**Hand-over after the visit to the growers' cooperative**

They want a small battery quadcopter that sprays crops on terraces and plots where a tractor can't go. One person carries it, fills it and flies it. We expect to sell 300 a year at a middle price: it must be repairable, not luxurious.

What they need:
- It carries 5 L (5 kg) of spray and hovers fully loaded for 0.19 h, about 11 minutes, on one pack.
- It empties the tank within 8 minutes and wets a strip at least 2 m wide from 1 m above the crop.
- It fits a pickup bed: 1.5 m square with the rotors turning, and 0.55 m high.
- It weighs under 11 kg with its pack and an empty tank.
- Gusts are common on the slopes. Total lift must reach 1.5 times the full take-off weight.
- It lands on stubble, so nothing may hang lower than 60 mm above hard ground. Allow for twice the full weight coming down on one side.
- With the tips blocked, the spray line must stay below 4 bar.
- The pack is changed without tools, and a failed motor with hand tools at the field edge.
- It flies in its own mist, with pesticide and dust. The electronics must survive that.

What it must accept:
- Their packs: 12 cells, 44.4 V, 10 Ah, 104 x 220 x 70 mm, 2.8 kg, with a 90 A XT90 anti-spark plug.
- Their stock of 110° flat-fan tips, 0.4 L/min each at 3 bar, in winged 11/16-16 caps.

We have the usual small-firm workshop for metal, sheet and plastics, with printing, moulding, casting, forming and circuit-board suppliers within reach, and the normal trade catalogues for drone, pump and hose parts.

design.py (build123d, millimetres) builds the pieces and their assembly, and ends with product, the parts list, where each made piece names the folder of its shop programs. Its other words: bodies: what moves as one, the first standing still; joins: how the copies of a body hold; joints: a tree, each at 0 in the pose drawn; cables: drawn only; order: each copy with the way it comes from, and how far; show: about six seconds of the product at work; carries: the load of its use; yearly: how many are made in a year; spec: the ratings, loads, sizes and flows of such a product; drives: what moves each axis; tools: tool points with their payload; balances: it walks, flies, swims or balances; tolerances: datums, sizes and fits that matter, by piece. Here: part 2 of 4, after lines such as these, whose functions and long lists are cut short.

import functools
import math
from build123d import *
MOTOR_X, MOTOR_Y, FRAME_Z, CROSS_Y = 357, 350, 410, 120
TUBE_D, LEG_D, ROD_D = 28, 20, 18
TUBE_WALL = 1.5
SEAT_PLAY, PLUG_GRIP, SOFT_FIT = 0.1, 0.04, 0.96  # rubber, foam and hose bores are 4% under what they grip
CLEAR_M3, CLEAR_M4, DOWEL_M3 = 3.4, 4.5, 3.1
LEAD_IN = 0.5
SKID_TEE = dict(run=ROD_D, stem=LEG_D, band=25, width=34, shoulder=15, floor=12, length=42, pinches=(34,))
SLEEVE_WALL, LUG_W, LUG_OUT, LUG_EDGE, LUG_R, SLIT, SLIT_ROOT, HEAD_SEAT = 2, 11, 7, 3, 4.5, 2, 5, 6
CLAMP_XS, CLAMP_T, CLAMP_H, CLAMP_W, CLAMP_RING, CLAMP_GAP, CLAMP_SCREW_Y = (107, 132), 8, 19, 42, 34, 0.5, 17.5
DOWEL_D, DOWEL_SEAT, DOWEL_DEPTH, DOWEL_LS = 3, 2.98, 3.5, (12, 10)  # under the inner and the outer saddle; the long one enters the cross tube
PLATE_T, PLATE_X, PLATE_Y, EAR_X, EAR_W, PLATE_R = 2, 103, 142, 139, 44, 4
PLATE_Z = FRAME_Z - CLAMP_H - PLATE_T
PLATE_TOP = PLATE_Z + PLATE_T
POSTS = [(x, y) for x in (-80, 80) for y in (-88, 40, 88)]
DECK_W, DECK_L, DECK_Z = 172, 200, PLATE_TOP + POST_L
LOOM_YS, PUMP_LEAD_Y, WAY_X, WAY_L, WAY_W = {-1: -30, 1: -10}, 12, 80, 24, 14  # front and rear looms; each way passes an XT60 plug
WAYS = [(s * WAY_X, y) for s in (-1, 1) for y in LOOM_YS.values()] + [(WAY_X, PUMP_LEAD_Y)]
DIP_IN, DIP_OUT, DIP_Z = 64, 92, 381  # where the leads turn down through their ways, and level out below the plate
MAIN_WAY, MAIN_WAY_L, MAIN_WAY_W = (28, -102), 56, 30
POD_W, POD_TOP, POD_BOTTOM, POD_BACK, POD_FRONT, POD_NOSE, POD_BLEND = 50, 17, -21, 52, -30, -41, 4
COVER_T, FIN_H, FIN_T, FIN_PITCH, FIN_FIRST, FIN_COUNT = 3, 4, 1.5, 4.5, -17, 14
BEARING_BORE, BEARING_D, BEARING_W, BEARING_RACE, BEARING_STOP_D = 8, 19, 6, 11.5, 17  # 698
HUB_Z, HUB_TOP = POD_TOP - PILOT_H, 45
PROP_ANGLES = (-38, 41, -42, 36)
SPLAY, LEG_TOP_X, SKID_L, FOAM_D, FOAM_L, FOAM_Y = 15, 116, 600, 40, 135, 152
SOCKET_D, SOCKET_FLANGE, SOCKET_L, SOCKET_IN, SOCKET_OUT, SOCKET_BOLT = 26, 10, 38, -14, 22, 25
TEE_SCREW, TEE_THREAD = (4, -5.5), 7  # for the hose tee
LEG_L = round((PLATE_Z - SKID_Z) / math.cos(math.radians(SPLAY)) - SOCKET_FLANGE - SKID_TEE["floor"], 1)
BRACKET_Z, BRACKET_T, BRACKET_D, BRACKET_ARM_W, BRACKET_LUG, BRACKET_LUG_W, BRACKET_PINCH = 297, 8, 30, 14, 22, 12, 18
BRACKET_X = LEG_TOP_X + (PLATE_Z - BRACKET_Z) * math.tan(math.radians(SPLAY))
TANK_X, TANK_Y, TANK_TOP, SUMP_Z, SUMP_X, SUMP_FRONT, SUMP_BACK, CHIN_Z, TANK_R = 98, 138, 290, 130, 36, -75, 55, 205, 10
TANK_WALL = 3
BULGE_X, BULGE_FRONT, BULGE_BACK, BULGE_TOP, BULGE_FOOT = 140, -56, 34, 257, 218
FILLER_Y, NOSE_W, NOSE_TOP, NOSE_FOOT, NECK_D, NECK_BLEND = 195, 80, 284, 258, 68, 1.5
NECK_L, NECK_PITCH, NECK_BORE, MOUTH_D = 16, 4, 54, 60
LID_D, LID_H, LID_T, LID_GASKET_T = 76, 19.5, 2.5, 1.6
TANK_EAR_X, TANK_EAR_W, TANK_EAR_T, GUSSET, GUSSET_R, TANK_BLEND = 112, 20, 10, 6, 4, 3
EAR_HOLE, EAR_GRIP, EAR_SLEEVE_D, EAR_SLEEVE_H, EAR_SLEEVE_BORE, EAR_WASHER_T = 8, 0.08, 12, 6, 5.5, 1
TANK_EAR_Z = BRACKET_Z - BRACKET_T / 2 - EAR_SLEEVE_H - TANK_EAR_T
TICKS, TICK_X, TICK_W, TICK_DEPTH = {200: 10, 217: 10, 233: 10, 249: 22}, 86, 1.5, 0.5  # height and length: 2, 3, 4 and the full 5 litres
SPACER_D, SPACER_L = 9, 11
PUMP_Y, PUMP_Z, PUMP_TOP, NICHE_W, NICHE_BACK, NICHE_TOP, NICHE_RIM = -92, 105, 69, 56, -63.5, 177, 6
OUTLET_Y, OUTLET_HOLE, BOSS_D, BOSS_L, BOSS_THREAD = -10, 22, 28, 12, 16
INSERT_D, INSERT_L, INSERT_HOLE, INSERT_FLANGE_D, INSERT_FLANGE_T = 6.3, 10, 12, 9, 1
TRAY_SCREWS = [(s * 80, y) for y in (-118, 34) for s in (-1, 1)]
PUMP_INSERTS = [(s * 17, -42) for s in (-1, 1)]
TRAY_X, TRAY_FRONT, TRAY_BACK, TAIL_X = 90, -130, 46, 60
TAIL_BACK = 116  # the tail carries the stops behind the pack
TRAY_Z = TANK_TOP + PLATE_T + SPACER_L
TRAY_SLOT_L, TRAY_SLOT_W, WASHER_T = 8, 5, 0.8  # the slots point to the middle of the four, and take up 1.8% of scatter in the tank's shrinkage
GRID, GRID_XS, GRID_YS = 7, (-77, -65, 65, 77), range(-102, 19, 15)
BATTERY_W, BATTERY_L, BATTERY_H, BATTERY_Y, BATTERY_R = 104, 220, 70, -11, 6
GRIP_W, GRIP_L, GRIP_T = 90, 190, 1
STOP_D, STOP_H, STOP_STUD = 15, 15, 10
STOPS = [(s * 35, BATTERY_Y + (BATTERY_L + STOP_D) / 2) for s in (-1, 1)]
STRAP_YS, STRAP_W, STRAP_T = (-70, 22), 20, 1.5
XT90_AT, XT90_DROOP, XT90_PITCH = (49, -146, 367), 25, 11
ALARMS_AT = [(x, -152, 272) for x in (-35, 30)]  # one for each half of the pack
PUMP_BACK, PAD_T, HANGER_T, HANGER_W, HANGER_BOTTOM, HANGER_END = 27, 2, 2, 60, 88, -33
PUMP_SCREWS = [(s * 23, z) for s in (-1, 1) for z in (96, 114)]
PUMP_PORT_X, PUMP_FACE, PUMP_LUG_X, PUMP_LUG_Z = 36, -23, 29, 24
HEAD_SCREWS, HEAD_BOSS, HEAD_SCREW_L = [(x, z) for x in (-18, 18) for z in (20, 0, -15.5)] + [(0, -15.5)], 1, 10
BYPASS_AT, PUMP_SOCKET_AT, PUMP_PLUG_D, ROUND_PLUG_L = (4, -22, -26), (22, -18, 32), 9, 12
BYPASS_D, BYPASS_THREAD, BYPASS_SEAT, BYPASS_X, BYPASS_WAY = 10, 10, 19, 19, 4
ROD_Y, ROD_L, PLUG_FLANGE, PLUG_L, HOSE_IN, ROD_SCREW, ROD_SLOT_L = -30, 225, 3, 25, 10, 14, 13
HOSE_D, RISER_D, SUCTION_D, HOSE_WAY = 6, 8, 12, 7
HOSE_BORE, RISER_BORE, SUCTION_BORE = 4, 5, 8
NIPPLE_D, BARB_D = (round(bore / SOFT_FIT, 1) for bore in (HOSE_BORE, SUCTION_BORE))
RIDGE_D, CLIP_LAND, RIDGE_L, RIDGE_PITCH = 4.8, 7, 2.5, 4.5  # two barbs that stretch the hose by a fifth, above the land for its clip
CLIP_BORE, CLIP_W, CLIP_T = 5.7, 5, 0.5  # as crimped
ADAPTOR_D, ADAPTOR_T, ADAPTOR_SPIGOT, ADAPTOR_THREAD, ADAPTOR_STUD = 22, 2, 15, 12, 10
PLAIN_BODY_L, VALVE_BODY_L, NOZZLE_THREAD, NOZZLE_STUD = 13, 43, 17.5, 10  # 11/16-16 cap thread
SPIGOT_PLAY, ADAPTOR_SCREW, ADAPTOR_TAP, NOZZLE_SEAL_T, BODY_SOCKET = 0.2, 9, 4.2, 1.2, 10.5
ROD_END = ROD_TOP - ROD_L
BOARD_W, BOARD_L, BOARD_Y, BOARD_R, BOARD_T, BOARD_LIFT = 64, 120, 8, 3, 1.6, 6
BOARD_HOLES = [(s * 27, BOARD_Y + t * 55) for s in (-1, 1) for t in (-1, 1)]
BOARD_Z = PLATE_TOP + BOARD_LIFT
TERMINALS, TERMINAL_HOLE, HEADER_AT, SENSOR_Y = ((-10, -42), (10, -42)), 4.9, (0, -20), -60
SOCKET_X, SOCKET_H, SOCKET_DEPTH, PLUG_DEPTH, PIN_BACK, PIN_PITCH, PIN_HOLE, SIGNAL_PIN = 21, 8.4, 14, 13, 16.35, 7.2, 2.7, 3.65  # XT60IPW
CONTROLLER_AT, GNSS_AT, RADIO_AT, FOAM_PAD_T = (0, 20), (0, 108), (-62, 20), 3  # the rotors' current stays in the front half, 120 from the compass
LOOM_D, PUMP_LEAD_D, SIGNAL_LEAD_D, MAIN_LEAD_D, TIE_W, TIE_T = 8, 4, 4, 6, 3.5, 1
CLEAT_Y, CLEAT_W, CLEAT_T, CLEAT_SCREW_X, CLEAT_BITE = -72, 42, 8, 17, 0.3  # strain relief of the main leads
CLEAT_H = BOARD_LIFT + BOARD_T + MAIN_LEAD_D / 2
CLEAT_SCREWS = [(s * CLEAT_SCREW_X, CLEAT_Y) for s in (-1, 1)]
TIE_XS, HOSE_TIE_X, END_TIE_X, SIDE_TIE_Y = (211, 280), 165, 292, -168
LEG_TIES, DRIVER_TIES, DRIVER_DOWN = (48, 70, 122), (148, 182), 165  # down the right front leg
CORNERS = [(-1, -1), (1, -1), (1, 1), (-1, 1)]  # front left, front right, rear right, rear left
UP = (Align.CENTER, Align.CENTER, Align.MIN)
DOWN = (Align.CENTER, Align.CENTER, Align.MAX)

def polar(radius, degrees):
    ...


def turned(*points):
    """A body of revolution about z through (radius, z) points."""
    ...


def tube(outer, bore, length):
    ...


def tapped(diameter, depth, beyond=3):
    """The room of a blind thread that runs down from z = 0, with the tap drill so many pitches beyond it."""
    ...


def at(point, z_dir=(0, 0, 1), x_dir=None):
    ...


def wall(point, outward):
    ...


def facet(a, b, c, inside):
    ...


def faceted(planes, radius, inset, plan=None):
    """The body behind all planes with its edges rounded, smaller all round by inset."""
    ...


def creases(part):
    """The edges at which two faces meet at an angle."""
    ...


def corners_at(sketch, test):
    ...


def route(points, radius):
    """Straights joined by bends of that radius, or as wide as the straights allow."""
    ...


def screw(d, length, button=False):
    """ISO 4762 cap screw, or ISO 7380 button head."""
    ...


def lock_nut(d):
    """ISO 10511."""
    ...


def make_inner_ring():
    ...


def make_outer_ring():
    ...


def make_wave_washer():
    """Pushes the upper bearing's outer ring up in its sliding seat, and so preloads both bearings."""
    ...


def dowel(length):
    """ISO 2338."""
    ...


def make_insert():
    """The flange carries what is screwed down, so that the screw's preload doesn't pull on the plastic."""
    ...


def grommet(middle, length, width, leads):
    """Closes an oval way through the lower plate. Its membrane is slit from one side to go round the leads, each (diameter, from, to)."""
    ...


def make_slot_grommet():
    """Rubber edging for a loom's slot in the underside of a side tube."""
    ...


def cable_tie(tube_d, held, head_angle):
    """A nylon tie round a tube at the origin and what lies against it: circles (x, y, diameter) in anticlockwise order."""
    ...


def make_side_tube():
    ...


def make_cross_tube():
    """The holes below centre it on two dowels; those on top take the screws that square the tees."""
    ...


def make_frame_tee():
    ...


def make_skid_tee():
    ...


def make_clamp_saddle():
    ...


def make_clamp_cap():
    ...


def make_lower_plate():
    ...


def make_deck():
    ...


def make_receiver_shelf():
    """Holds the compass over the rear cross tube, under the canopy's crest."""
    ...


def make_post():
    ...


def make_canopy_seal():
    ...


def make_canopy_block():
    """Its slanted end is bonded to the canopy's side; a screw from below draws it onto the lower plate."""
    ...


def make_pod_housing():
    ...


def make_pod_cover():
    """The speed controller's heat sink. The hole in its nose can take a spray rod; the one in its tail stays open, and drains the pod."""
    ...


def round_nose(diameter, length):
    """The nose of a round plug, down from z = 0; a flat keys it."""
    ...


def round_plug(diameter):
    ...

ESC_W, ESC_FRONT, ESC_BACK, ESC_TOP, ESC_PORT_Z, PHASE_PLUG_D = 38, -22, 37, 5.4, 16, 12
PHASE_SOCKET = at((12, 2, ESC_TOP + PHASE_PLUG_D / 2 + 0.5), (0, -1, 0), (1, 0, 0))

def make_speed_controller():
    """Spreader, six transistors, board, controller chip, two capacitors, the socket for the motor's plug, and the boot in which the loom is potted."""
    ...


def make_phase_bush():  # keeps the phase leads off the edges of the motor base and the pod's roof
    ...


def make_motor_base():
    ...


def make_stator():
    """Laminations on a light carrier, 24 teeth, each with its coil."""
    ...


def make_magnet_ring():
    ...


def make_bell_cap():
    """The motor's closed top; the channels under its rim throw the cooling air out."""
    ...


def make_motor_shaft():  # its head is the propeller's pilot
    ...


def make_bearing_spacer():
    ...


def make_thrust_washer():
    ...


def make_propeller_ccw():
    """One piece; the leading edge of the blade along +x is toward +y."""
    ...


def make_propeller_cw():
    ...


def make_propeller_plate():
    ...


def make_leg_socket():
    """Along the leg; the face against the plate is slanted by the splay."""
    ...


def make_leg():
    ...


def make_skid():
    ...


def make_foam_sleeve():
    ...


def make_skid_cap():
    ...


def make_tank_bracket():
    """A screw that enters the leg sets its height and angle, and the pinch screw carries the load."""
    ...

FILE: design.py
INSERT_SEATS = [Pos(x, y, TANK_TOP) for x, y in TRAY_SCREWS] + [Pos(x, y, SUMP_Z) * Rot(180, 0, 0) for x, y in PUMP_INSERTS]


@functools.cache
def tank_body(inset):
    """A box over a four-sided funnel, with a bulge on each side, the filler nose at the rear and a niche for the pump's motor."""
    middle = (0, 0, CHIN_Z)
    flanks = [facet((s * SUMP_X, 0, SUMP_Z), (s * SUMP_X, 1, SUMP_Z), (s * BULGE_X, 0, BULGE_FOOT), middle) for s in (-1, 1)]
    tail = facet((0, SUMP_BACK, SUMP_Z), (1, SUMP_BACK, SUMP_Z), (0, FILLER_Y + NOSE_W / 2, NOSE_FOOT), middle)
    chin = facet((0, SUMP_FRONT, SUMP_Z), (1, SUMP_FRONT, SUMP_Z), (0, -TANK_Y, CHIN_Z), middle)
    box = lambda x, front, back, low, high: [wall((x, 0, 0), (1, 0, 0)), wall((-x, 0, 0), (-1, 0, 0)), wall((0, front, 0), (0, -1, 0)), wall((0, back, 0), (0, 1, 0)), wall((0, 0, low), (0, 0, -1)), wall((0, 0, high), (0, 0, 1))]
    with BuildSketch() as nose:
        with Locations((0, FILLER_Y)):
            Circle(NOSE_W / 2 - TANK_R)
            Rectangle(NOSE_W - 2 * TANK_R, FILLER_Y - SUMP_BACK - 2 * TANK_R, align=(Align.CENTER, Align.MAX))
    with BuildPart() as niche:
        with Locations((0, NICHE_BACK + inset, NICHE_TOP + inset)):
            Box(NICHE_W + 2 * inset, TANK_Y, NICHE_TOP, align=(Align.CENTER, Align.MAX, Align.MAX))
        fillet(niche.edges(), TANK_R - 2 + inset)
    with BuildPart() as socket:
        for diameter, depth in ((INSERT_FLANGE_D, INSERT_FLANGE_T), (INSERT_D - 2 * PLUG_GRIP, INSERT_HOLE)):
            Cylinder(diameter / 2 + inset, depth + inset, align=DOWN)
            if inset:
                fillet(socket.edges().sort_by(Axis.Z)[0], inset)
    with BuildPart() as part:
        add(faceted([*flanks, tail, chin, *box(TANK_X, -TANK_Y, TANK_Y, SUMP_Z, TANK_TOP)], TANK_R, inset))
        add(niche.part, mode=Mode.SUBTRACT)
        fillet(creases(part.part), NICHE_RIM - inset)
        for lobe in (faceted([*flanks, *box(BULGE_X, BULGE_FRONT, BULGE_BACK, SUMP_Z + 2 * TANK_R, BULGE_TOP)], TANK_R, inset),
                     faceted([tail, wall((0, 0, NOSE_TOP), (0, 0, 1))], TANK_R, inset, nose.sketch)):
            add(lobe)
            fillet(creases(part.part), TANK_BLEND + inset)
        with Locations((0, FILLER_Y, TANK_TOP - inset)):
            Cylinder(NECK_D / 2 - inset, TANK_TOP - NOSE_TOP + TANK_R, align=DOWN)
        fillet([edge for edge in creases(part.part) if (edge @ 0.5).Z < NOSE_TOP + 1], NECK_BLEND + inset)
        with Locations(*INSERT_SEATS):
            add(socket.part, mode=Mode.SUBTRACT)
    return part.part


def make_tank():
    """It is filled to the long tick, which the liquid shows against; the room above is for foam and for tilting."""
    with BuildPart() as part:
        add(tank_body(0))
        add(tank_body(TANK_WALL), mode=Mode.SUBTRACT)
        with Locations((0, FILLER_Y, TANK_TOP)):
            Hole(MOUTH_D / 2, 2 * TANK_WALL)
        with Locations((0, OUTLET_Y, SUMP_Z)):
            Hole(OUTLET_HOLE / 2, 2 * TANK_WALL)
        with BuildSketch(Plane.XZ.offset(-TANK_Y)):
            for z, length in TICKS.items():
                with Locations((TICK_X - length / 2, z)):
                    SlotCenterToCenter(length, TICK_W)
        extrude(amount=TICK_DEPTH, mode=Mode.SUBTRACT)
    return part.part


def lug_outline():
    """From the side, about the bolt: the root lies on the tank's wall and shoulder, over a gusset."""
    root, shoulder, tip = TANK_X - TANK_EAR_X, TANK_TOP - TANK_R - TANK_EAR_Z, TANK_EAR_W / 2
    with BuildSketch(Plane.XZ) as outline:
        Polygon((root - TANK_R, TANK_EAR_T), (root - TANK_R, shoulder), (root, shoulder), (root, -GUSSET), (root + 0.5, -GUSSET), (root + 0.5 + GUSSET, 0), (tip, 0), (tip, TANK_EAR_T), align=None)
        with Locations((root - TANK_R, shoulder)):
            Circle(TANK_R, mode=Mode.SUBTRACT)
        fillet(corners_at(outline, lambda x, z: x < 0 and abs(z) < 0.01), GUSSET_R)
    return outline.sketch


def make_tank_lug():  # solid and hot-plate welded, as powder won't fill so thin an ear
    """The four holes are drilled in one jig after welding."""
    with BuildPart() as part:
        extrude(lug_outline(), amount=TANK_EAR_W / 2, both=True)
        with BuildSketch():
            with Locations((-TANK_EAR_W, 0)):
                SlotCenterToCenter(2 * TANK_EAR_W, TANK_EAR_W)
            Circle(EAR_HOLE / 2, mode=Mode.SUBTRACT)
        extrude(amount=TANK_EAR_T, both=True, mode=Mode.INTERSECT)
    return part.part


EAR_SLEEVE_PROFILE = [((EAR_HOLE + EAR_GRIP) / 2 - LEAD_IN, 0), ((EAR_HOLE + EAR_GRIP) / 2, LEAD_IN), ((EAR_HOLE + EAR_GRIP) / 2, TANK_EAR_T), (EAR_SLEEVE_D / 2, TANK_EAR_T), (EAR_SLEEVE_D / 2, TANK_EAR_T + EAR_SLEEVE_H)]


def make_ear_sleeve():
    """Runs through the lug from the washer to the bracket, so that the bolt's preload passes through metal alone."""
    return turned((EAR_SLEEVE_BORE / 2, 0), *EAR_SLEEVE_PROFILE, (EAR_SLEEVE_BORE / 2, TANK_EAR_T + EAR_SLEEVE_H))


NECK_SPIGOT_R, NECK_CHAMFER = MOUTH_D / 2 - 0.05, 1.5


def make_filler_neck():  # spin-welded into the nose
    return turned((NECK_BORE / 2, -TANK_WALL), (NECK_SPIGOT_R - LEAD_IN, -TANK_WALL), (NECK_SPIGOT_R, LEAD_IN - TANK_WALL), (NECK_SPIGOT_R, 0), (NECK_D / 2, 0),
                  (NECK_D / 2, NECK_L - NECK_CHAMFER), (NECK_D / 2 - NECK_CHAMFER, NECK_L), (NECK_BORE / 2, NECK_L))


def make_filler_cap():
    """Its inner face is z = 0; a small hole lets air in as the tank empties."""
    with BuildPart() as part:
        with Locations((0, 0, LID_T)):
            Cylinder(LID_D / 2, LID_H, align=DOWN)
        fillet(part.edges().sort_by(Axis.Z)[-1], 2)
        Cylinder(NECK_D / 2, LID_H, align=DOWN, mode=Mode.SUBTRACT)
        Hole(0.75)
    return part.part


def make_cap_gasket():
    return tube(NECK_D - 1, NECK_BORE, LID_GASKET_T)


def make_outlet_boss():  # spin-welded into the sump
    r = OUTLET_HOLE / 2 - 0.05
    return turned((BOSS_THREAD / 2, -BOSS_L), (BOSS_D / 2, -BOSS_L), (BOSS_D / 2, 0), (r, 0), (r, TANK_WALL - LEAD_IN), (r - LEAD_IN, TANK_WALL), (BOSS_THREAD / 2, TANK_WALL))


ELBOW_SEAL_T, ELBOW_BARB = 1.6, (14, 28)
ELBOW_Z = SUMP_Z - BOSS_L - ELBOW_SEAL_T


def suction_barb(start, end):
    """Along z, with two ridges toward its tip."""
    r = BARB_D / 2
    return turned((0, 0), (r, 0), (r, start + 5), (r + 0.4, start + 5), (r, start + 9), (r + 0.4, start + 9), (r - 0.4, end), (0, end))


def make_strainer_elbow():
    """M16 x 1.5 stud with a slotted strainer on it, and a barb for the suction hose toward +x."""
    port = PUMP_Z - ELBOW_Z
    with BuildPart() as part:
        add(turned((0, port - 7), (7, port - 7), (7, -3), (12, -3), (12, 0), (BOSS_THREAD / 2, 0), (BOSS_THREAD / 2, 12), (6, 12), (6, 34), (0, 34)))
        with Locations((0, 0, port)):
            Cylinder(6, ELBOW_BARB[0], rotation=(0, 90, 0), align=UP)
            add(suction_barb(*ELBOW_BARB), rotation=(0, 90, 0))
            Cylinder(3, ELBOW_BARB[1], rotation=(0, 90, 0), align=UP, mode=Mode.SUBTRACT)
        with Locations((0, 0, port - 4)):
            Cylinder(4.5, 36 - port, align=UP, mode=Mode.SUBTRACT)
        with Locations((0, 0, 22)):
            for angle in (0, 60, 120):
                Box(14, 1.5, 18, rotation=(0, 0, angle), mode=Mode.SUBTRACT)
    return part.part


def make_elbow_seal():
    return tube(23, BOSS_THREAD + 0.2, ELBOW_SEAL_T)


def make_spacer():
    return tube(SPACER_D, CLEAR_M4, SPACER_L)


def tray_blank():
    with BuildSketch() as outline:
        with Locations((0, (TRAY_FRONT + TRAY_BACK) / 2)):
            Rectangle(2 * TRAY_X, TRAY_BACK - TRAY_FRONT)
    return outline.sketch


def tray_slots():
    middle = (TRAY_SCREWS[0][1] + TRAY_SCREWS[-1][1]) / 2
    return [Pos(x, y) * Rot(0, 0, math.degrees(math.atan2(y - middle, x))) for x, y in TRAY_SCREWS]


def make_tray_base():
    with BuildPart() as part:
        with BuildSketch() as plan:
            add(tray_blank())
            fillet(plan.vertices(), 6)
            with Locations((0, (TRAY_FRONT + TRAY_BACK) / 2)):
                RectangleRounded(2 * TRAY_X - 44, TRAY_BACK - TRAY_FRONT - 44, 12, mode=Mode.SUBTRACT)
            with Locations(*tray_slots()):
                SlotOverall(TRAY_SLOT_L, TRAY_SLOT_W, mode=Mode.SUBTRACT)
        extrude(amount=PLATE_T)
    return part.part


GRID_HOLES = [(x, y) for x in GRID_XS for y in GRID_YS]
STRAP_SLOTS = [(s * (BATTERY_W + STRAP_T) / 2, y) for s in (-1, 1) for y in STRAP_YS]


def make_battery_tray():
    with BuildPart() as part:
        with BuildSketch() as plan:
            add(tray_blank())
            Rectangle(2 * TAIL_X, TAIL_BACK, align=(Align.CENTER, Align.MIN))
            fillet(plan.vertices(), 6)
            with Locations(*GRID_HOLES):
                RectangleRounded(GRID, GRID, 1.6, mode=Mode.SUBTRACT)
            with Locations(*STRAP_SLOTS):
                SlotOverall(STRAP_W + 6, 4, rotation=90, mode=Mode.SUBTRACT)
            with Locations(*STOPS):
                Circle(CLEAR_M4 / 2, mode=Mode.SUBTRACT)
            with Locations(*tray_slots()):
                SlotOverall(TRAY_SLOT_L, TRAY_SLOT_W, mode=Mode.SUBTRACT)
        extrude(amount=PLATE_T)
    return part.part


def make_battery_pad():  # keeps the strapped pack from sliding
    with BuildPart() as part:
        with BuildSketch():
            RectangleRounded(GRIP_W, GRIP_L, 6)
        extrude(amount=GRIP_T)
    return part.part


def make_battery_stop():
    """A rubber buffer on a stud; the pack is pushed home against two of them."""
    return turned((0, -STOP_STUD), (2, -STOP_STUD), (2, 0), (STOP_D / 2, 0), (STOP_D / 2, STOP_H - 1), (STOP_D / 2 - 1, STOP_H), (0, STOP_H))


def make_battery():
    """Twelve pouch cells, as two halves of six, in black shrink wrap, with a raised patch where the leads leave."""
    with BuildPart() as part:
        Box(BATTERY_W, BATTERY_L, BATTERY_H, align=UP)
        fillet(part.edges(), BATTERY_R)
        with BuildSketch(Plane.XZ.offset(BATTERY_L / 2)):
            with Locations((0, BATTERY_H / 2)):
                RectangleRounded(BATTERY_W - 22, BATTERY_H - 32, 8)
        extrude(amount=2)
    return part.part


def make_strap():
    with BuildPart() as part:
        with BuildSketch(Plane.XZ):
            for grow, mode in ((STRAP_T, Mode.ADD), (0, Mode.SUBTRACT)):
                with BuildSketch(mode=Mode.PRIVATE) as loop:
                    with Locations((0, (BATTERY_H - PLATE_T - GRIP_T) / 2)):
                        Rectangle(BATTERY_W + 2 * grow, BATTERY_H + PLATE_T + GRIP_T + 2 * grow)
                    fillet(loop.vertices().group_by(Axis.Y)[-1], BATTERY_R + grow)
                add(loop.sketch, mode=mode)
        extrude(amount=STRAP_W / 2, both=True)
    return part.part


XT90_SHELL, XT90_BOOT = 16, 8


def xt90_half(female):
    """One half of an XT90 pair along +x from the mating face, with the boots of its two leads."""
    with BuildPart() as part:
        with BuildSketch(Plane.YZ):
            RectangleRounded(22, 11, 2)
        extrude(amount=XT90_SHELL)
        with Locations((XT90_SHELL, -XT90_PITCH / 2, 0), (XT90_SHELL, XT90_PITCH / 2, 0)):
            Cylinder(4.2, XT90_BOOT, rotation=(0, 90, 0), align=UP)
            Cylinder(MAIN_LEAD_D / 2, XT90_BOOT, rotation=(0, 90, 0), align=UP, mode=Mode.SUBTRACT)
        with BuildSketch(Plane.YZ):
            RectangleRounded(19 + PLUG_GRIP * female, 8 + PLUG_GRIP * female, 2)
        extrude(amount=-10 if female else 10, mode=Mode.ADD if female else Mode.SUBTRACT)
    return part.part


ALARM_H, BALANCE_H, BALANCE_W, BALANCE_PITCH = 42, 26, 19, 2.5  # JST XH, 7 poles for six cells


def pin_row(grip=0):
    """Seven balance pins as one blade, with the rib that keys it"""
    with BuildPart() as part:
        Box(6 * BALANCE_PITCH + 1, 1 + grip, 6, align=UP)
        with Locations((5, 0.5, 0)):
            Box(2, 2, 6, align=UP)
    return part.part


def make_cell_alarm():
    """A small board with a three-digit display over two buzzers; six cells leave two of its nine pins free."""
    with BuildPart() as part:
        Box(25, 3, ALARM_H - 8, align=DOWN)
        with Locations((0, -1.5, -15)):
            Box(22, 7, 14, align=(Align.CENTER, Align.MAX, Align.CENTER))
        with Locations((-6, -4, -ALARM_H), (6, -4, -ALARM_H)):
            Cylinder(6.2, 14, align=UP)
        with Locations((-BALANCE_PITCH, 0, 0)):
            add(pin_row(PLUG_GRIP))
        with Locations((3 * BALANCE_PITCH, 0, 0), (4 * BALANCE_PITCH, 0, 0)):
            Box(0.6, 0.6, 6, align=UP)
    return part.part


def make_balance_plug():
    half = BALANCE_W / 2
    with BuildPart() as part:
        with BuildSketch(Plane.XZ):
            Polygon((-half, 0), (half, 0), (half, BALANCE_H - 10), (5, BALANCE_H), (-5, BALANCE_H), (-half, BALANCE_H - 10), align=None)
        extrude(amount=4, both=True)
        add(pin_row(), mode=Mode.SUBTRACT)
        with Locations((0, 0, BALANCE_H)):
            Hole(3, 12)
    return part.part


# ---------------------------------------------------------------- pump and spray line
BYPASS, PUMP_SOCKET = at(BYPASS_AT, (0, -1, 0), (1, 0, 0)), at(PUMP_SOCKET_AT, (1, 0, 0), (0, 1, 0))
PUMP_HEADS = [at((x, PUMP_FACE - HEAD_BOSS, z), (0, -1, 0), (1, 0, 0)) for x, z in HEAD_SCREWS] + [at((s * PUMP_LUG_X, 0, PUMP_LUG_Z), (0, 0, -1), (1, 0, 0)) for s in (-1, 1)]


def make_pump_body():
    """About the shaft at the height of the ports: bypass housing, valve head, crank case and motor can, from below."""
    with BuildPart() as part:
        with BuildSketch(Plane.XY.offset(-33)):
            with Locations((0, -4)):
                RectangleRounded(46, 36, 5)
        extrude(amount=14)
        with BuildSketch(Plane.XY.offset(-19)):
            RectangleRounded(48, 46, 5)
        extrude(amount=45)
        add(turned((0, 26), (26, 26), (26, 37), (24, 38), (24, PUMP_TOP - 4), (20, PUMP_TOP), (0, PUMP_TOP)))
        with Locations((-PUMP_LUG_X, 0, PUMP_LUG_Z), (PUMP_LUG_X, 0, PUMP_LUG_Z)):
            Cylinder(5, 14, align=UP)
        with Locations((0, PUMP_BACK, 2)):
            Box(HANGER_W, 8, 38, align=(Align.CENTER, Align.MAX, Align.CENTER))
        with BuildSketch(Plane.XZ.offset(-PUMP_FACE)):
            with Locations((0, 12)):
                RectangleRounded(24, 15, 5)
            with Locations((-8, -6), (8, -6)):
                Circle(6)
        extrude(amount=2.5)
        with Locations(*PUMP_HEADS[:len(HEAD_SCREWS)]):
            Cylinder(3.4, 4, align=DOWN)
        with Locations(PUMP_SOCKET):
            Cylinder(PUMP_PLUG_D / 2 + 1, ROUND_PLUG_L, align=DOWN)
        Cylinder(7, 2 * PUMP_PORT_X, rotation=(0, 90, 0))
        add(suction_barb(PUMP_PORT_X, PUMP_PORT_X + 14), rotation=(0, 90, 0))
        add(PUMP_SOCKET * round_nose(PUMP_PLUG_D - 2, 8), mode=Mode.SUBTRACT)
        with Locations(*PUMP_HEADS):
            Hole(1.5, HEAD_SCREW_L + 1)
        # The bypass: from the outlet to the valve's nose, and from its flank back to the inlet
        (x, y, z), flank = BYPASS_AT, BYPASS_AT[1] + BYPASS_THREAD + 4
        with Locations(BYPASS):
            Hole(BYPASS_D / 2, BYPASS_SEAT)
        for way in ([(-BYPASS_X, 0, 0), (-BYPASS_X, 0, z), (x, 0, z), (x, y + BYPASS_SEAT, z)], [(x, flank, z), (BYPASS_X, flank, z), (BYPASS_X, 0, z), (BYPASS_X, 0, 0)]):
            for a, b in zip(way, way[1:]):
                with Locations(at((Vector(a) + Vector(b)) / 2, Vector(b) - Vector(a))):
                    Cylinder(BYPASS_WAY / 2, math.dist(a, b) + 2, mode=Mode.SUBTRACT)
        # Ports, valve chamber, crank case, bearings and the bore of the field
        Cylinder(2.75, 3 * PUMP_PORT_X, rotation=(0, 90, 0), mode=Mode.SUBTRACT)
        with Locations((-PUMP_PORT_X, 0, 0)):
            Cylinder(5, 8, rotation=(0, 90, 0), align=UP, mode=Mode.SUBTRACT)
        with Locations((0, -12, 0)):
            Cylinder(12, 10, rotation=(90, 0, 0), align=DOWN, mode=Mode.SUBTRACT)
        add(turned((0, 16), (11, 16), (11, 32), (2.53, 32), (2.53, 38), (17, 38), (17, 62), (2.53, 62), (2.53, PUMP_TOP), (0, PUMP_TOP)), mode=Mode.SUBTRACT)
        with Locations(*[(x, PUMP_BACK, z - PUMP_Z) for x, z in PUMP_SCREWS]):
            Cylinder(2, 7, rotation=(90, 0, 0), align=UP, mode=Mode.SUBTRACT)
    return part.part


def make_bypass_valve():
    """A cartridge with a sprung poppet in its nose; the cap sets the pressure."""
    r = BYPASS_D / 2
    with BuildPart() as part:
        add(turned((0, -BYPASS_SEAT), (3.5, -BYPASS_SEAT), (3.5, -BYPASS_THREAD), (r, -BYPASS_THREAD), (r, 0), (5.5, 0), (5.5, 3), (4.5, 4), (0, 4)))
        with Locations((0, 0, 4)):
            Box(8, 1.2, 1.5, align=DOWN, mode=Mode.SUBTRACT)
    return part.part


def make_pump_rotor():
    """Armature, shaft, and the eccentric that works the diaphragm."""
    with BuildPart() as part:
        add(turned((0, 18), (2.5, 18), (2.5, 38.1), (5, 38.1), (5, 41), (16.5, 41), (16.5, 59), (5, 59), (5, 61.9), (2.5, 61.9), (2.5, PUMP_TOP - 1), (0, PUMP_TOP - 1)))
        with Locations((1.5, 0, 20)):
            Cylinder(8, 8, align=UP)
    return part.part


HANGER_Y = PUMP_Y + PUMP_BACK + PAD_T


def make_pump_hanger():
    with BuildPart() as part:
        with BuildSketch(Plane.YZ) as section:
            Polygon((HANGER_Y, HANGER_BOTTOM), (HANGER_Y + HANGER_T, HANGER_BOTTOM), (HANGER_Y + HANGER_T, SUMP_Z - HANGER_T),
                    (HANGER_END, SUMP_Z - HANGER_T), (HANGER_END, SUMP_Z), (HANGER_Y, SUMP_Z), align=None)
            fillet(corners_at(section, lambda y, z: y < HANGER_Y + 0.1 and z > SUMP_Z - 0.1), 2 * HANGER_T)
            fillet(corners_at(section, lambda y, z: abs(y - HANGER_Y - HANGER_T) + abs(z - SUMP_Z + HANGER_T) < 0.1), HANGER_T)
        extrude(amount=HANGER_W / 2, both=True)
        with Locations(*[(x, y, SUMP_Z) for x, y in PUMP_INSERTS]):
            Hole(CLEAR_M4 / 2, 5)
        with Locations(*[(x, HANGER_Y, z) for x, z in PUMP_SCREWS]):
            Cylinder(CLEAR_M4 / 2, 10, rotation=(90, 0, 0), mode=Mode.SUBTRACT)
    return part.part


PAD_H = 34
PAD_HOLES = [(x, z - PUMP_Z) for x, z in PUMP_SCREWS]


def make_pump_pad():
    with BuildPart() as part:
        with BuildSketch():
            RectangleRounded(HANGER_W, PAD_H, 3)
            with Locations(*PAD_HOLES):
                Circle(CLEAR_M4 / 2, mode=Mode.SUBTRACT)
        extrude(amount=PAD_T)
    return part.part


FITTING_L, FITTING_GRIP = 26, 14


def make_push_fitting():
    """M10 x 1 stud, 8 mm push-in end."""
    with BuildPart() as part:
        add(turned((0, -7), (5, -7), (5, 0), (5.5, 0), (5.5, 10), (6.8, 10), (6.8, FITTING_L - 4), (0, FITTING_L - 4)))
        with BuildSketch(Plane.XY.offset(11)):
            RegularPolygon(7, 6, major_radius=False)
        extrude(amount=9)
        Hole(2.5)
        with Locations((0, 0, FITTING_L - FITTING_GRIP)):
            Cylinder(RISER_D / 2, FITTING_GRIP, align=UP, mode=Mode.SUBTRACT)
    return part.part


def collet(hose_d):
    """The release ring of a push-in fitting."""
    r = hose_d / 2
    return turned((r, 0), (r + 1.5, 0), (r + 1.5, 1), (r + 3.4, 1), (r + 3.4, 4), (r, 4))


TEE_ARM, TEE_LEG, TEE_GRIP, TEE_EAR, TEE_BODY = 19, 21, 11, 9.5, 12


def make_hose_tee():
    """8 mm in from below, 6 mm out to each side, an eye for one screw, and two more in its crotches."""
    with BuildPart() as part:
        Cylinder(TEE_BODY / 2 - 0.2, 2 * TEE_ARM, rotation=(0, 90, 0))
        Cylinder(TEE_BODY / 2, TEE_LEG, align=DOWN)
        with BuildSketch(Plane.XZ):
            with Locations((0, TEE_EAR / 2)):
                SlotCenterToCenter(TEE_EAR, 7, rotation=90)
        extrude(amount=TEE_BODY / 2 + 0.5, both=True)
        with BuildSketch(Plane.XZ):
            with Locations((-8, -8), (8, -8)):
                Circle(3.5)
                Circle(1.6, mode=Mode.SUBTRACT)
        extrude(amount=3, both=True)
        Cylinder(2, 2 * TEE_ARM, rotation=(0, 90, 0), mode=Mode.SUBTRACT)
        Cylinder(2.5, TEE_LEG, align=DOWN, mode=Mode.SUBTRACT)
        with Locations(*[at((s * TEE_ARM, 0, 0), (s, 0, 0)) for s in (-1, 1)]):
            Cylinder(HOSE_D / 2, TEE_GRIP, align=DOWN, mode=Mode.SUBTRACT)
        with Locations((0, 0, -TEE_LEG)):
            Cylinder(RISER_D / 2, TEE_GRIP, align=UP, mode=Mode.SUBTRACT)
        with Locations((0, 0, TEE_EAR)):
            Cylinder(CLEAR_M3 / 2, 2 * TEE_BODY, rotation=(90, 0, 0), mode=Mode.SUBTRACT)
    return part.part


ROD_BORE = ROD_D - 2 * TUBE_WALL
SPIGOT_R = (ROD_BORE - SPIGOT_PLAY) / 2
PLUG_PROFILE = [(ROD_D / 2, 0), (ROD_D / 2, -PLUG_FLANGE), (SPIGOT_R, -PLUG_FLANGE), (SPIGOT_R, LEAD_IN - PLUG_L), (SPIGOT_R - LEAD_IN, -PLUG_L)]


def make_rod_plug():
    """Hangs the rod under the pod; the hose turns down through its slot."""
    with BuildPart() as part:
        add(turned((0, 0), *PLUG_PROFILE, (0, -PLUG_L)))
        with BuildSketch(Plane.XZ.offset(HOSE_WAY / 2)):
            with Locations((0, -PLUG_L)):
                SlotCenterToCenter(2 * (PLUG_L - HOSE_IN), HOSE_WAY, rotation=90)
        extrude(amount=-ROD_D, mode=Mode.SUBTRACT)
        Hole(2, HOSE_IN)
        with Locations((0, 0, -ROD_SCREW)):
            Cylinder(1.5, ROD_D, rotation=(90, 0, 0), align=UP, mode=Mode.SUBTRACT)
    return part.part


ROD_SLOT_Z = PLUG_FLANGE - HOSE_IN + HOSE_WAY / 2 - ROD_SLOT_L / 2


def make_drop_rod():
    with BuildPart() as part:
        add(Pos(0, 0, -ROD_L) * tube(ROD_D, ROD_BORE, ROD_L))
        with BuildSketch(Plane.XZ):
            with Locations((0, ROD_SLOT_Z)):
                SlotOverall(ROD_SLOT_L, HOSE_WAY, rotation=90)
        extrude(amount=-ROD_D, mode=Mode.SUBTRACT)
        with Locations((0, 0, PLUG_FLANGE - ROD_SCREW)):
            Cylinder(DOWEL_M3 / 2, ROD_D, rotation=(90, 0, 0), align=UP, mode=Mode.SUBTRACT)
        with Locations((0, 0, ADAPTOR_SCREW - ROD_L)):
            Cylinder(DOWEL_M3 / 2, ROD_D, rotation=(-90, 0, 0), align=UP, mode=Mode.SUBTRACT)
    return part.part


RIDGE_ZS = [ADAPTOR_SPIGOT + CLIP_LAND + k * RIDGE_PITCH for k in (1, 0)]
ADAPTOR_TIP, ADAPTOR_END, ADAPTOR_BORE, RELIEF_W = RIDGE_ZS[0] + RIDGE_L, -ADAPTOR_T - ADAPTOR_STUD, 2, 2
NIPPLE_PROFILE = [(HOSE_BORE / 2 - 0.2, ADAPTOR_TIP), (RIDGE_D / 2, RIDGE_ZS[0]), (NIPPLE_D / 2, RIDGE_ZS[0]), (NIPPLE_D / 2, RIDGE_ZS[1] + RIDGE_L), (RIDGE_D / 2, RIDGE_ZS[1]),
                  (NIPPLE_D / 2, RIDGE_ZS[1]), (NIPPLE_D / 2, ADAPTOR_SPIGOT)]
ADAPTOR_PROFILE = [(SPIGOT_R - LEAD_IN, ADAPTOR_SPIGOT), (SPIGOT_R, ADAPTOR_SPIGOT - LEAD_IN), (SPIGOT_R, 0), (ADAPTOR_D / 2, 0), (ADAPTOR_D / 2, -ADAPTOR_T)]


def make_nozzle_adaptor():
    """Barbed hose nipple and spigot above the flange, M12 x 1 stud with its relief below."""
    r = ADAPTOR_THREAD / 2
    stud = [(r - 0.8, -ADAPTOR_T), (r - 0.8, -ADAPTOR_T - RELIEF_W), (r, -ADAPTOR_T - RELIEF_W), (r, ADAPTOR_END + 0.8), (r - 0.8, ADAPTOR_END)]
    with BuildPart() as part:
        add(turned(*NIPPLE_PROFILE, *ADAPTOR_PROFILE, *stud, (3, ADAPTOR_END), (3, 4), (ADAPTOR_BORE / 2, 5.2), (ADAPTOR_BORE / 2, ADAPTOR_TIP)))
        add(at((0, SPIGOT_R, ADAPTOR_SCREW), (0, 1, 0)) * tapped(3, ADAPTOR_TAP, 1.6), mode=Mode.SUBTRACT)
    return part.part


def make_hose_clip():
    """A one-ear clip, crimped."""
    with BuildPart() as part:
        with BuildSketch():
            for grow, mode in ((CLIP_T, Mode.ADD), (0, Mode.SUBTRACT)):
                Circle(CLIP_BORE / 2 + grow, mode=mode)
                with Locations((CLIP_BORE / 2 + 1.3, 0)):
                    Rectangle(1 + 2 * grow, 2.4 + 2 * grow, mode=mode)
        extrude(amount=CLIP_W / 2, both=True)
    return part.part

def nozzle_body(length, valve):
    """M12 x 1 socket at the top, the cap's thread below; with valve, a diaphragm check valve on the side toward -x."""
    with BuildPart() as part:
        add(turned((0, 0), (8.5, 0), (8.5, 5 - length), (10, 2 - length), (10, -length), (NOZZLE_THREAD / 2, -length), (NOZZLE_THREAD / 2, -length - NOZZLE_STUD), (0, -length - NOZZLE_STUD)))
        if valve:
            side = Plane(origin=(0, 0, -length / 2), z_dir=(-1, 0, 0))
            add(side * turned((0, -10), (8, -10), (9.5, -8), (9.5, 10), (16, 11), (16, 14), (15, 14), (15, 15), (15.5, 15), (15.5, 28), (14, 30), (10, 31), (10, 41), (8, 43), (0, 43)))
            with BuildSketch(side.offset(15)):  # the ribs of its cap nut
                with PolarLocations(15.5, 8):
                    Circle(1.2)
            extrude(amount=13)
            with Locations((0, 0, -length / 2)):
                Cylinder(6, 18, rotation=(0, -90, 0), align=UP, mode=Mode.SUBTRACT)
        Hole(3)
        Hole(ADAPTOR_THREAD / 2, BODY_SOCKET)
    return part.part


TIP_FLANGE, TIP_L, TIP_GROOVE, NOZZLE_CAP_L = 3, 16, 2.5, 24.5  # the orifice stands clear of the cap


def make_nozzle_cap():
    r, floor = NOZZLE_THREAD / 2, -NOZZLE_STUD - NOZZLE_SEAL_T - TIP_FLANGE
    with BuildPart() as part:
        add(turned((r, 0), (13, 0), (13, -14), (10.5, -17), (10, -NOZZLE_CAP_L), (5.2, -NOZZLE_CAP_L), (5.2, floor), (r, floor)))
        with Locations((-14, 0, -1), (14, 0, -1)):
            Box(4, 3, 18, align=DOWN)
        with Locations((-11, 0, -14), (11, 0, -14)):
            Box(4, 3, 5, align=DOWN)
    return part.part


def make_nozzle_tip():
    with BuildPart() as part:
        add(turned((0, -12), (3, -12), (3, 0), (7.5, 0), (7.5, -TIP_FLANGE), (5, -TIP_FLANGE), (5, -TIP_L), (0, -TIP_L)))
        Hole(0.45)
        with BuildSketch(Plane.YZ):
            Polygon((0, TIP_GROOVE - TIP_L), (-1, -TIP_L), (1, -TIP_L), align=None)
        extrude(amount=6, both=True, mode=Mode.SUBTRACT)
    return part.part


def hose(points, outer, bore, radius):
    path = Wire(route(points, radius))
    with BuildPart() as part:
        with BuildSketch(Plane(origin=path @ 0, z_dir=path % 0)):
            Circle(outer / 2)
            Circle(bore / 2, mode=Mode.SUBTRACT)
        sweep(path=path)
    return part.part


# ---------------------------------------------------------------- electronics
OUTLETS = [(s, LOOM_YS[t]) for s, t in CORNERS] + [(1, PUMP_LEAD_Y)]  # side and place along the board
PIN_X = SOCKET_X + SOCKET_DEPTH - PIN_BACK


def make_power_board():
    with BuildPart() as part:
        with BuildSketch():
            with Locations((0, BOARD_Y)):
                RectangleRounded(BOARD_W, BOARD_L, BOARD_R)
            with Locations(*BOARD_HOLES):
                Circle(1.6, mode=Mode.SUBTRACT)
            with Locations(*TERMINALS):
                Circle(TERMINAL_HOLE / 2, mode=Mode.SUBTRACT)
            with Locations(*[(s * PIN_X, y) for s, y in OUTLETS]):
                with GridLocations(0, PIN_PITCH, 1, 2):
                    Circle(PIN_HOLE / 2, mode=Mode.SUBTRACT)
            with Locations(*[(s * (PIN_X + SIGNAL_PIN), y) for s, y in OUTLETS]):
                SlotOverall(2, 1, rotation=90, mode=Mode.SUBTRACT)
        extrude(amount=BOARD_T)
    return part.part


def make_lead_clamp():
    """One of two like halves; their grooves are shallower than the main leads, and squeeze them by a tenth."""
    with BuildPart() as part:
        with BuildSketch():
            Rectangle(CLEAT_W, CLEAT_H, align=(Align.CENTER, Align.MAX))
            with Locations(*[(x, CLEAT_BITE) for x, _ in TERMINALS]):
                Circle(MAIN_LEAD_D / 2, mode=Mode.SUBTRACT)
        extrude(amount=CLEAT_T)
        with Locations(*[(x, 0, CLEAT_T / 2) for x, _ in CLEAT_SCREWS]):
            Cylinder(CLEAR_M3 / 2, 2 * CLEAT_H, rotation=(90, 0, 0), mode=Mode.SUBTRACT)
    return part.part


SENSOR_W, SENSOR_T, SENSOR_BORE, STUD_L = 20, 10, 9, 6


def make_current_sensor():
    """A Hall ring round the plus lead."""
    with BuildPart() as part:
        with BuildSketch(Plane.XZ) as section:
            Rectangle(SENSOR_W, 2 * CLEAT_H, align=(Align.CENTER, Align.MIN))
            fillet(section.vertices().group_by(Axis.Y)[-1], 5)
            with Locations((0, CLEAT_H)):
                Circle(SENSOR_BORE / 2, mode=Mode.SUBTRACT)
        extrude(amount=SENSOR_T / 2, both=True)
    return part.part


def make_board_spacer():
    """A hexagon with a stud below and a tapped hole above."""
    with BuildPart() as part:
        with BuildSketch():
            RegularPolygon(2.5, 6, major_radius=False)
        extrude(amount=BOARD_LIFT)
        Cylinder(1.5, STUD_L, align=DOWN)
        with Locations((0, 0, BOARD_LIFT)):
            Hole(1.5, BOARD_LIFT - 1.5)
    return part.part


def keyed(width, height):
    """The section of an AMASS plug: two corners are cut off, so that it goes in one way only."""
    w, h = width / 2, height / 2
    with BuildSketch(Plane.YZ) as section:
        Polygon((-w, -h), (w - 2, -h), (w, 2 - h), (w, h - 2), (w - 2, h), (-w, h), align=None)
    return section.sketch


def board_socket(width):
    """Lies on the board with its mouth at x = 0."""
    with BuildPart() as part:
        Box(SOCKET_DEPTH, width, SOCKET_H, align=(Align.MAX, Align.CENTER, Align.CENTER))
        extrude(keyed(width - 2, SOCKET_H - 2), amount=8, dir=(-1, 0, 0), mode=Mode.SUBTRACT)
        with Locations((-PIN_BACK, -PIN_PITCH / 2, 0), (-PIN_BACK, PIN_PITCH / 2, 0)):
            Box(2 * (PIN_BACK - SOCKET_DEPTH), 3.5, 3.5)
            Cylinder(PIN_HOLE / 2 - 0.1, SOCKET_H / 2 + BOARD_T + 1, align=DOWN)
    return part.part


def lead_plug(width):
    with BuildPart() as part:
        extrude(keyed(width, SOCKET_H - 0.2), amount=PLUG_DEPTH, dir=(1, 0, 0))
        extrude(keyed(width - 2 + PLUG_GRIP, SOCKET_H - 2 + PLUG_GRIP), amount=7.5, dir=(-1, 0, 0))
    return part.part


def signal_plug_body(grip=0):
    """A JST PH plug with its polarising rib, entering downward."""
    with BuildPart() as part:
        Box(16 + grip, 4 + grip, 8)
        with Locations((0, 2, 0)):
            Box(4, 1.6, 8)
    return part.part


def make_signal_socket():
    with BuildPart() as part:
        with Locations((0, 0.5, 0)):
            Box(18, 6, 6, align=UP)
        add(Pos(0, 0, 5) * signal_plug_body(), mode=Mode.SUBTRACT)
    return part.part


def cased(width, length, height, ports=()):
    with BuildPart() as part:
        with BuildSketch():
            RectangleRounded(width, length, 4)
        extrude(amount=height)
        chamfer(part.edges().group_by(Axis.Z)[-1], 1)
        for port in ports:
            add(port * signal_plug_body(), mode=Mode.SUBTRACT)
    return part.part


CONTROLLER = (56, 42, 13)
PORTS = [at((CONTROLLER[0] / 2, 0, 6), (1, 0, 0), (0, 1, 0)), at((0, CONTROLLER[1] / 2, 6), (0, 1, 0), (-1, 0, 0)), at((-CONTROLLER[0] / 2, 0, 6), (-1, 0, 0), (0, -1, 0)),
         at((0, -CONTROLLER[1] / 2, 6), (0, -1, 0), (1, 0, 0))]  # current sensor, satellite receiver, radio receiver, power board


def make_controller_pad():
    with BuildPart() as part:
        with BuildSketch():
            RectangleRounded(CONTROLLER[0] - 4, CONTROLLER[1] - 4, 3)
        extrude(amount=FOAM_PAD_T)
    return part.part


def make_gnss_receiver():
    return turned((0, 0), (25, 0), (25, 9), (21, 13), (0, 14))


DRIVER_L, DRIVER_W, DRIVER_T = 60, 18, 8


def make_pump_driver():
    """A small board in shrink sleeve, lying along z."""
    with BuildPart() as part:
        with BuildSketch():
            SlotOverall(DRIVER_W, DRIVER_T, rotation=90)
        extrude(amount=DRIVER_L / 2, both=True)
        chamfer(part.edges().group_by(Axis.Z)[0] + part.edges().group_by(Axis.Z)[-1], 1.5)
    return part.part


# ---------------------------------------------------------------- places
FLIP = Rot(180, 0, 0)
HALF_TURN = lambda turn: Rot(0, 0, 180 * turn)
PODS = [Pos(s * MOTOR_X, t * MOTOR_Y, FRAME_Z) * HALF_TURN(t > 0) for s, t in CORNERS]
ROTORS = [Pos(s * MOTOR_X, t * MOTOR_Y, FRAME_Z) * Rot(0, 0, angle) for (s, t), angle in zip(CORNERS, PROP_ANGLES)]
FRAME_TEES = [Pos(s * MOTOR_X, t * CROSS_Y, FRAME_Z) * HALF_TURN(s > 0) for s, t in CORNERS]
LEGS = [Pos(s * LEG_TOP_X, t * CROSS_Y, PLATE_Z) * HALF_TURN(s < 0) * Rot(0, -SPLAY, 0) for s, t in CORNERS]
SKID_TEES = [leg * Pos(0, 0, -SOCKET_FLANGE - LEG_L - SKID_TEE["floor"]) * Rot(0, -90, 0) for leg in LEGS]
SKIDS = [SKID_TEES[0] * Pos(0, -CROSS_Y, 0), SKID_TEES[1] * Pos(0, CROSS_Y, 0)]
BRACKETS = [Pos(s * BRACKET_X, t * CROSS_Y, BRACKET_Z) * HALF_TURN(s < 0) for s, t in CORNERS]
CLAMPS = [at((s * x, t * CROSS_Y, FRAME_Z), (1, 0, 0), (0, 1, 0)) for s, t in CORNERS for x in CLAMP_XS]
PLUGS = [pod * Pos(0, ROD_Y, POD_BOTTOM - COVER_T) for pod in PODS[:2]]
ADAPTORS = [plug * Pos(0, 0, -PLUG_FLANGE - ROD_L) for plug in PLUGS]
BODIES = [adaptor * Pos(0, 0, ADAPTOR_END - NOZZLE_SEAL_T + BODY_SOCKET) for adaptor in ADAPTORS]  # they seat on their seals, clear of the flange
NOZZLES = [body * Pos(0, 0, -length) for body, length in zip(BODIES, (PLAIN_BODY_L, VALVE_BODY_L))]
PUMP = Pos(0, PUMP_Y, PUMP_Z)
FITTING = PUMP * at((-PUMP_PORT_X, 0, 0), (-1, 0, 0))
TEE_EYE = (LEGS[0] * Pos(TEE_SCREW[0], EAR_W / 2 + TEE_BODY / 2 + 0.5, TEE_SCREW[1])).position
HOSE_TEE = TEE_EYE - Vector(0, 0, TEE_EAR)
XT90 = Pos(XT90_AT) * Rot(XT90_DROOP, 0, 0) * Rot(0, 0, 90)
SOCKET_Z = BOARD_Z + BOARD_T + SOCKET_H / 2
LOOM_SOCKETS = [Pos(s * (SOCKET_X + SOCKET_DEPTH), y, SOCKET_Z) * HALF_TURN(s < 0) for s, y in OUTLETS]
DECK_TOP = DECK_Z + PLATE_T
CONTROLLER_PLACE = Pos(*CONTROLLER_AT, DECK_TOP + FOAM_PAD_T)
HEADER = Pos(*HEADER_AT, BOARD_Z + BOARD_T)
DRIVER = LEGS[1] * Pos((LEG_D + DRIVER_T) / 2, 0, -DRIVER_DOWN)
UNDER_TUBE, UNDER_SLOT = FRAME_Z - (TUBE_D + LOOM_D) / 2, 389.5
SHELF_Z, LEAD_Z = DECK_TOP + SPACER_L, PLATE_TOP + CLEAT_H
BALANCE_PLUGS = [Pos(place) * Pos(-BALANCE_PITCH, 0, 0) for place in ALARMS_AT]
PHASE_PLUGS = [pod * Pos(0, 0, POD_BOTTOM) * PHASE_SOCKET for pod in PODS]
BEHIND_LEG, DRIVER_INLET = (LEG_D + PUMP_LEAD_D) / 2, 18  # the pump's lead lies on the leg, and comes round to this angle above its driver


def pinch_screws(place, tube_d, pinches):
    return [place * at((LUG_W / 2, LUG_EDGE - LUG_OUT - tube_d / 2, z), (1, 0, 0)) for z in pinches]


def spot(place, *local):
    return tuple((place * Pos(*local)).position)


def on_leg(leg, x, y, down):
    return spot(LEGS[leg], x, y, -down)


def dip(y):
    """Where a lead from the board slants through the lower plate."""
    return (DIP_IN, y, SOCKET_Z), (DIP_OUT, y, DIP_Z)


MAIN_DIPS = [(spot(XT90, XT90_SHELL + XT90_BOOT + 12, side * XT90_PITCH / 2, 0), (x, CLEAT_Y - 17, LEAD_Z)) for side, (x, _) in zip((1, -1), TERMINALS)]


# Hoses: sump to pump, pump to tee, and tee to each nozzle down the inside of its rod
HOSE_REACH, HOSE_ANGLE, HOSE_FRONT_ANGLE = (TUBE_D + HOSE_D) / 2 + 0.1, 40, 16  # below the level, in front of the cross tube
HOSE_BY_SIDE = polar(HOSE_REACH, 32)  # below and inboard of the side tube
HOSE_BY_TUBE, HOSE_IN_FRONT = ([-v for v in polar(HOSE_REACH, angle)] for angle in (HOSE_ANGLE, HOSE_FRONT_ANGLE))
RISER_REACH, RISER_ANGLE, RISER_TIE = (LEG_D + RISER_D) / 2 + 0.1, 125, 205
RISER_BY_LEG = polar(RISER_REACH, RISER_ANGLE)
SUCTION_PATH = [(ELBOW_BARB[0], OUTLET_Y, PUMP_Z), (137, OUTLET_Y, PUMP_Z), (137, PUMP_Y, PUMP_Z), (PUMP_PORT_X, PUMP_Y, PUMP_Z)]
RISER_PATH = [(-PUMP_PORT_X - FITTING_L + FITTING_GRIP, PUMP_Y, PUMP_Z), (-105, PUMP_Y, PUMP_Z), (-160, -122, 118), on_leg(0, *RISER_BY_LEG, RISER_TIE + 25), on_leg(0, *RISER_BY_LEG, RISER_TIE - 50),
              (HOSE_TEE.X - 8, HOSE_TEE.Y + 3, 290), (HOSE_TEE.X, HOSE_TEE.Y, 328), (HOSE_TEE.X, HOSE_TEE.Y, HOSE_TEE.Z - TEE_LEG + TEE_GRIP)]


def branch_path(s):
    y, z, rod_y, entry = -CROSS_Y + HOSE_BY_TUBE[0], FRAME_Z + HOSE_BY_TUBE[1], ROD_Y - MOTOR_Y, FRAME_Z + POD_BOTTOM - COVER_T - HOSE_IN
    start = [(HOSE_TEE.X + s * (TEE_ARM - TEE_GRIP), HOSE_TEE.Y, HOSE_TEE.Z), (HOSE_TEE.X + s * 45, HOSE_TEE.Y, HOSE_TEE.Z)]
    across = [(90, HOSE_TEE.Y + 1, 404), (135, HOSE_TEE.Y + 2, 405), *[(HOSE_TIE_X + u, HOSE_IN_FRONT[0] - CROSS_Y, FRAME_Z + HOSE_IN_FRONT[1]) for u in (-8, 10)], (215, y - 4, z - 4)] if s > 0 else [(-215, y - 7, z - 15)]
    beside = [(s * (MOTOR_X - HOSE_BY_SIDE[1]), SIDE_TIE_Y + u, FRAME_Z - HOSE_BY_SIDE[0]) for u in (20, -10)]
    return [*start, *across, (s * (TIE_XS[1] - 14), y, z), (s * (TIE_XS[1] + 10), y, z), (s * 315, -143, 394), *beside, (s * (MOTOR_X - 4), -225, 383), (s * MOTOR_X, -300, entry), (s * MOTOR_X, rod_y, entry), (s * MOTOR_X, rod_y, ROD_END + ADAPTOR_SPIGOT)]


def branch_hose(s):
    """Wide bends along the frame, and a tight one into the rod."""
    *along, corner, end = branch_path(s)
    mouth = (corner[0], corner[1] + 15, corner[2])
    with BuildPart() as part:
        path = Wire([*route([*along, mouth], 120), *route([mouth, corner, end], 14)])
        with BuildSketch(Plane(origin=path @ 0, z_dir=path % 0)):
            Circle(HOSE_D / 2)
            Circle(HOSE_BORE / 2, mode=Mode.SUBTRACT)
        sweep(path=path)
    return part.part


def tie_on_cross_tube(x, t, toward):
    return at((x, t * CROSS_Y, FRAME_Z), (1, 0, 0), (0, *toward))


if __name__ == "__main__":
    side_tube, cross_tube, frame_tee, skid_tee, post = make_side_tube(), make_cross_tube(), make_frame_tee(), make_skid_tee(), make_post()
    saddle, clamp_cap, (long_dowel, short_dowel) = make_clamp_saddle(), make_clamp_cap(), map(dowel, DOWEL_LS)
    lug, ear_sleeve, battery_stop, balance_plug, cell_alarm, wave_washer, hose_clip = make_tank_lug(), make_ear_sleeve(), make_battery_stop(), make_balance_plug(), make_cell_alarm(), make_wave_washer(), make_hose_clip()
    housing, cover, controller, base, stator, ring, cap = make_pod_housing(), make_pod_cover(), make_speed_controller(), make_motor_base(), make_stator(), make_magnet_ring(), make_bell_cap()
    shaft, sleeve, thrust, inner_ring, outer_ring = make_motor_shaft(), make_bearing_spacer(), make_thrust_washer(), make_inner_ring(), make_outer_ring()
    prop_ccw, prop_cw, prop_plate, phase_bush = make_propeller_ccw(), make_propeller_cw(), make_propeller_plate(), make_phase_bush()
    socket, leg, skid, foam, skid_cap, bracket, block = make_leg_socket(), make_leg(), make_skid(), make_foam_sleeve(), make_skid_cap(), make_tank_bracket(), make_canopy_block()
    spacer, insert, strap, plug, rod, adaptor, nozzle_cap, tip = make_spacer(), make_insert(), make_strap(), make_rod_plug(), make_drop_rod(), make_nozzle_adaptor(), make_nozzle_cap(), make_nozzle_tip()
    board_spacer, xt60_socket, xt60_plug, signal_plug, phase_plug = make_board_spacer(), board_socket(15.5), lead_plug(15.5), signal_plug_body(PLUG_GRIP), round_plug(PHASE_PLUG_D)
    loom_grommet, pump_grommet = (grommet((WAY_X, 0), WAY_L, WAY_W, [(d, *dip(0))]) for d in (LOOM_D, PUMP_LEAD_D))
    small_collet, large_collet = collet(HOSE_D), collet(RISER_D)
    loom_tie, hose_tie = cable_tie(TUBE_D, [((TUBE_D + LOOM_D) / 2, 0, LOOM_D)], 75), cable_tie(TUBE_D, [(HOSE_REACH, 0, HOSE_D)], -60)
    twin_tie = cable_tie(TUBE_D, [(*polar(HOSE_REACH, HOSE_ANGLE - 90), HOSE_D), ((TUBE_D + LOOM_D) / 2, 0, LOOM_D)], 75)
    end_tie = cable_tie(TUBE_D, [(*polar(HOSE_REACH + 2, HOSE_ANGLE - 91), HOSE_D), ((TUBE_D + LOOM_D) / 2 + 1.5, -1, LOOM_D)], 75)  # hose and loom already spread to pass the tee
    side_tie = cable_tie(TUBE_D, [(FRAME_Z - UNDER_SLOT, 0, LOOM_D), (*HOSE_BY_SIDE, HOSE_D)], -75)
    leg_tie, driver_tie = cable_tie(LEG_D, [((LEG_D + PUMP_LEAD_D) / 2, 0, PUMP_LEAD_D)], -90), cable_tie(LEG_D, [((LEG_D + DRIVER_T) / 2, s * (DRIVER_W - DRIVER_T) / 2, DRIVER_T) for s in (-1, 1)], 120)
    slot_grommet, lead_clamp, adaptor_seal, tip_seal = make_slot_grommet(), make_lead_clamp(), tube(10.8, 6, NOZZLE_SEAL_T), tube(15, 6, NOZZLE_SEAL_T)
    m3x5, m3x8, m3x10b, m3x14, m3x18, m3x30 = (screw(3, n, True) for n in (5, 8, HEAD_SCREW_L, 14, 18, 30))
    m3x10, m3x12, m3x40, m4x10, m4x25 = screw(3, 10), screw(3, 12), screw(3, 40), screw(4, 10), screw(4, 25)
    m4x8, m4x10b, m4x20, m4x25b = (screw(4, n, True) for n in (8, 10, 20, 25))
    m3_nut, m4_nut, m4_washer, wide_washer = lock_nut(3), lock_nut(4), tube(9, 4.3, WASHER_T), tube(EAR_SLEEVE_D, 4.3, EAR_WASHER_T)
    bearings = [pod * Pos(0, 0, z) for pod in PODS for z in (HUB_Z, HUB_TOP - BEARING_W)]
    tray_top = TRAY_Z + PLATE_T
    assembly = Compound(children=[
        Pos(0, 0, PLATE_Z) * make_lower_plate(),  # Lower plate-1
        *[Pos(x, y, PLATE_Z) * HALF_TURN(x < 0) * loom_grommet for x, y in WAYS[:-1]],  # Loom grommet
        Pos(*WAYS[-1], PLATE_Z) * pump_grommet,  # Pump grommet-1
        Pos(*MAIN_WAY, PLATE_Z) * grommet(MAIN_WAY, MAIN_WAY_L, MAIN_WAY_W, [(MAIN_LEAD_D, *ends) for ends in MAIN_DIPS]),  # Main grommet-1
        Pos(0, 0, PLATE_TOP) * make_canopy_seal(),  # Canopy seal-1
        *[Pos(x, y, PLATE_TOP) * post for x, y in POSTS],  # Post
        *[Pos(x, y, PLATE_Z) * FLIP * m3x8 for x, y in POSTS],  # Post screw
        Pos(0, 0, DECK_Z) * make_deck(),  # Deck-1
        *[Pos(x, y, DECK_TOP) * m3x8 for x, y in POSTS],  # Deck screw
        *[Pos(x, y, PLATE_TOP) * board_spacer for x, y in BOARD_HOLES],  # Board spacer
        Pos(0, 0, BOARD_Z) * make_power_board(),  # Power board-1
        *[Pos(x, y, BOARD_Z + BOARD_T) * m3x5 for x, y in BOARD_HOLES],  # Board screw
        *[Pos(x, y, PLATE_Z) * FLIP * m3_nut for x, y in BOARD_HOLES],  # Board nut
        Pos(TERMINALS[1][0], SENSOR_Y, PLATE_TOP) * make_current_sensor(),  # Current sensor-1
        *[place * xt60_socket for place in LOOM_SOCKETS],  # Power socket
        *[place * xt60_plug for place in LOOM_SOCKETS],  # Power plug
        HEADER * make_signal_socket(),  # Signal socket-1
        *[place * signal_plug for place in [HEADER * Pos(0, 0, 5), *[CONTROLLER_PLACE * port for port in PORTS]]],  # Signal plug
        Pos(*CONTROLLER_AT, DECK_TOP) * make_controller_pad(),  # Controller pad-1
        CONTROLLER_PLACE * cased(*CONTROLLER, PORTS),  # Flight controller-1
        Pos(0, 0, SHELF_Z) * make_receiver_shelf(),  # Receiver shelf-1
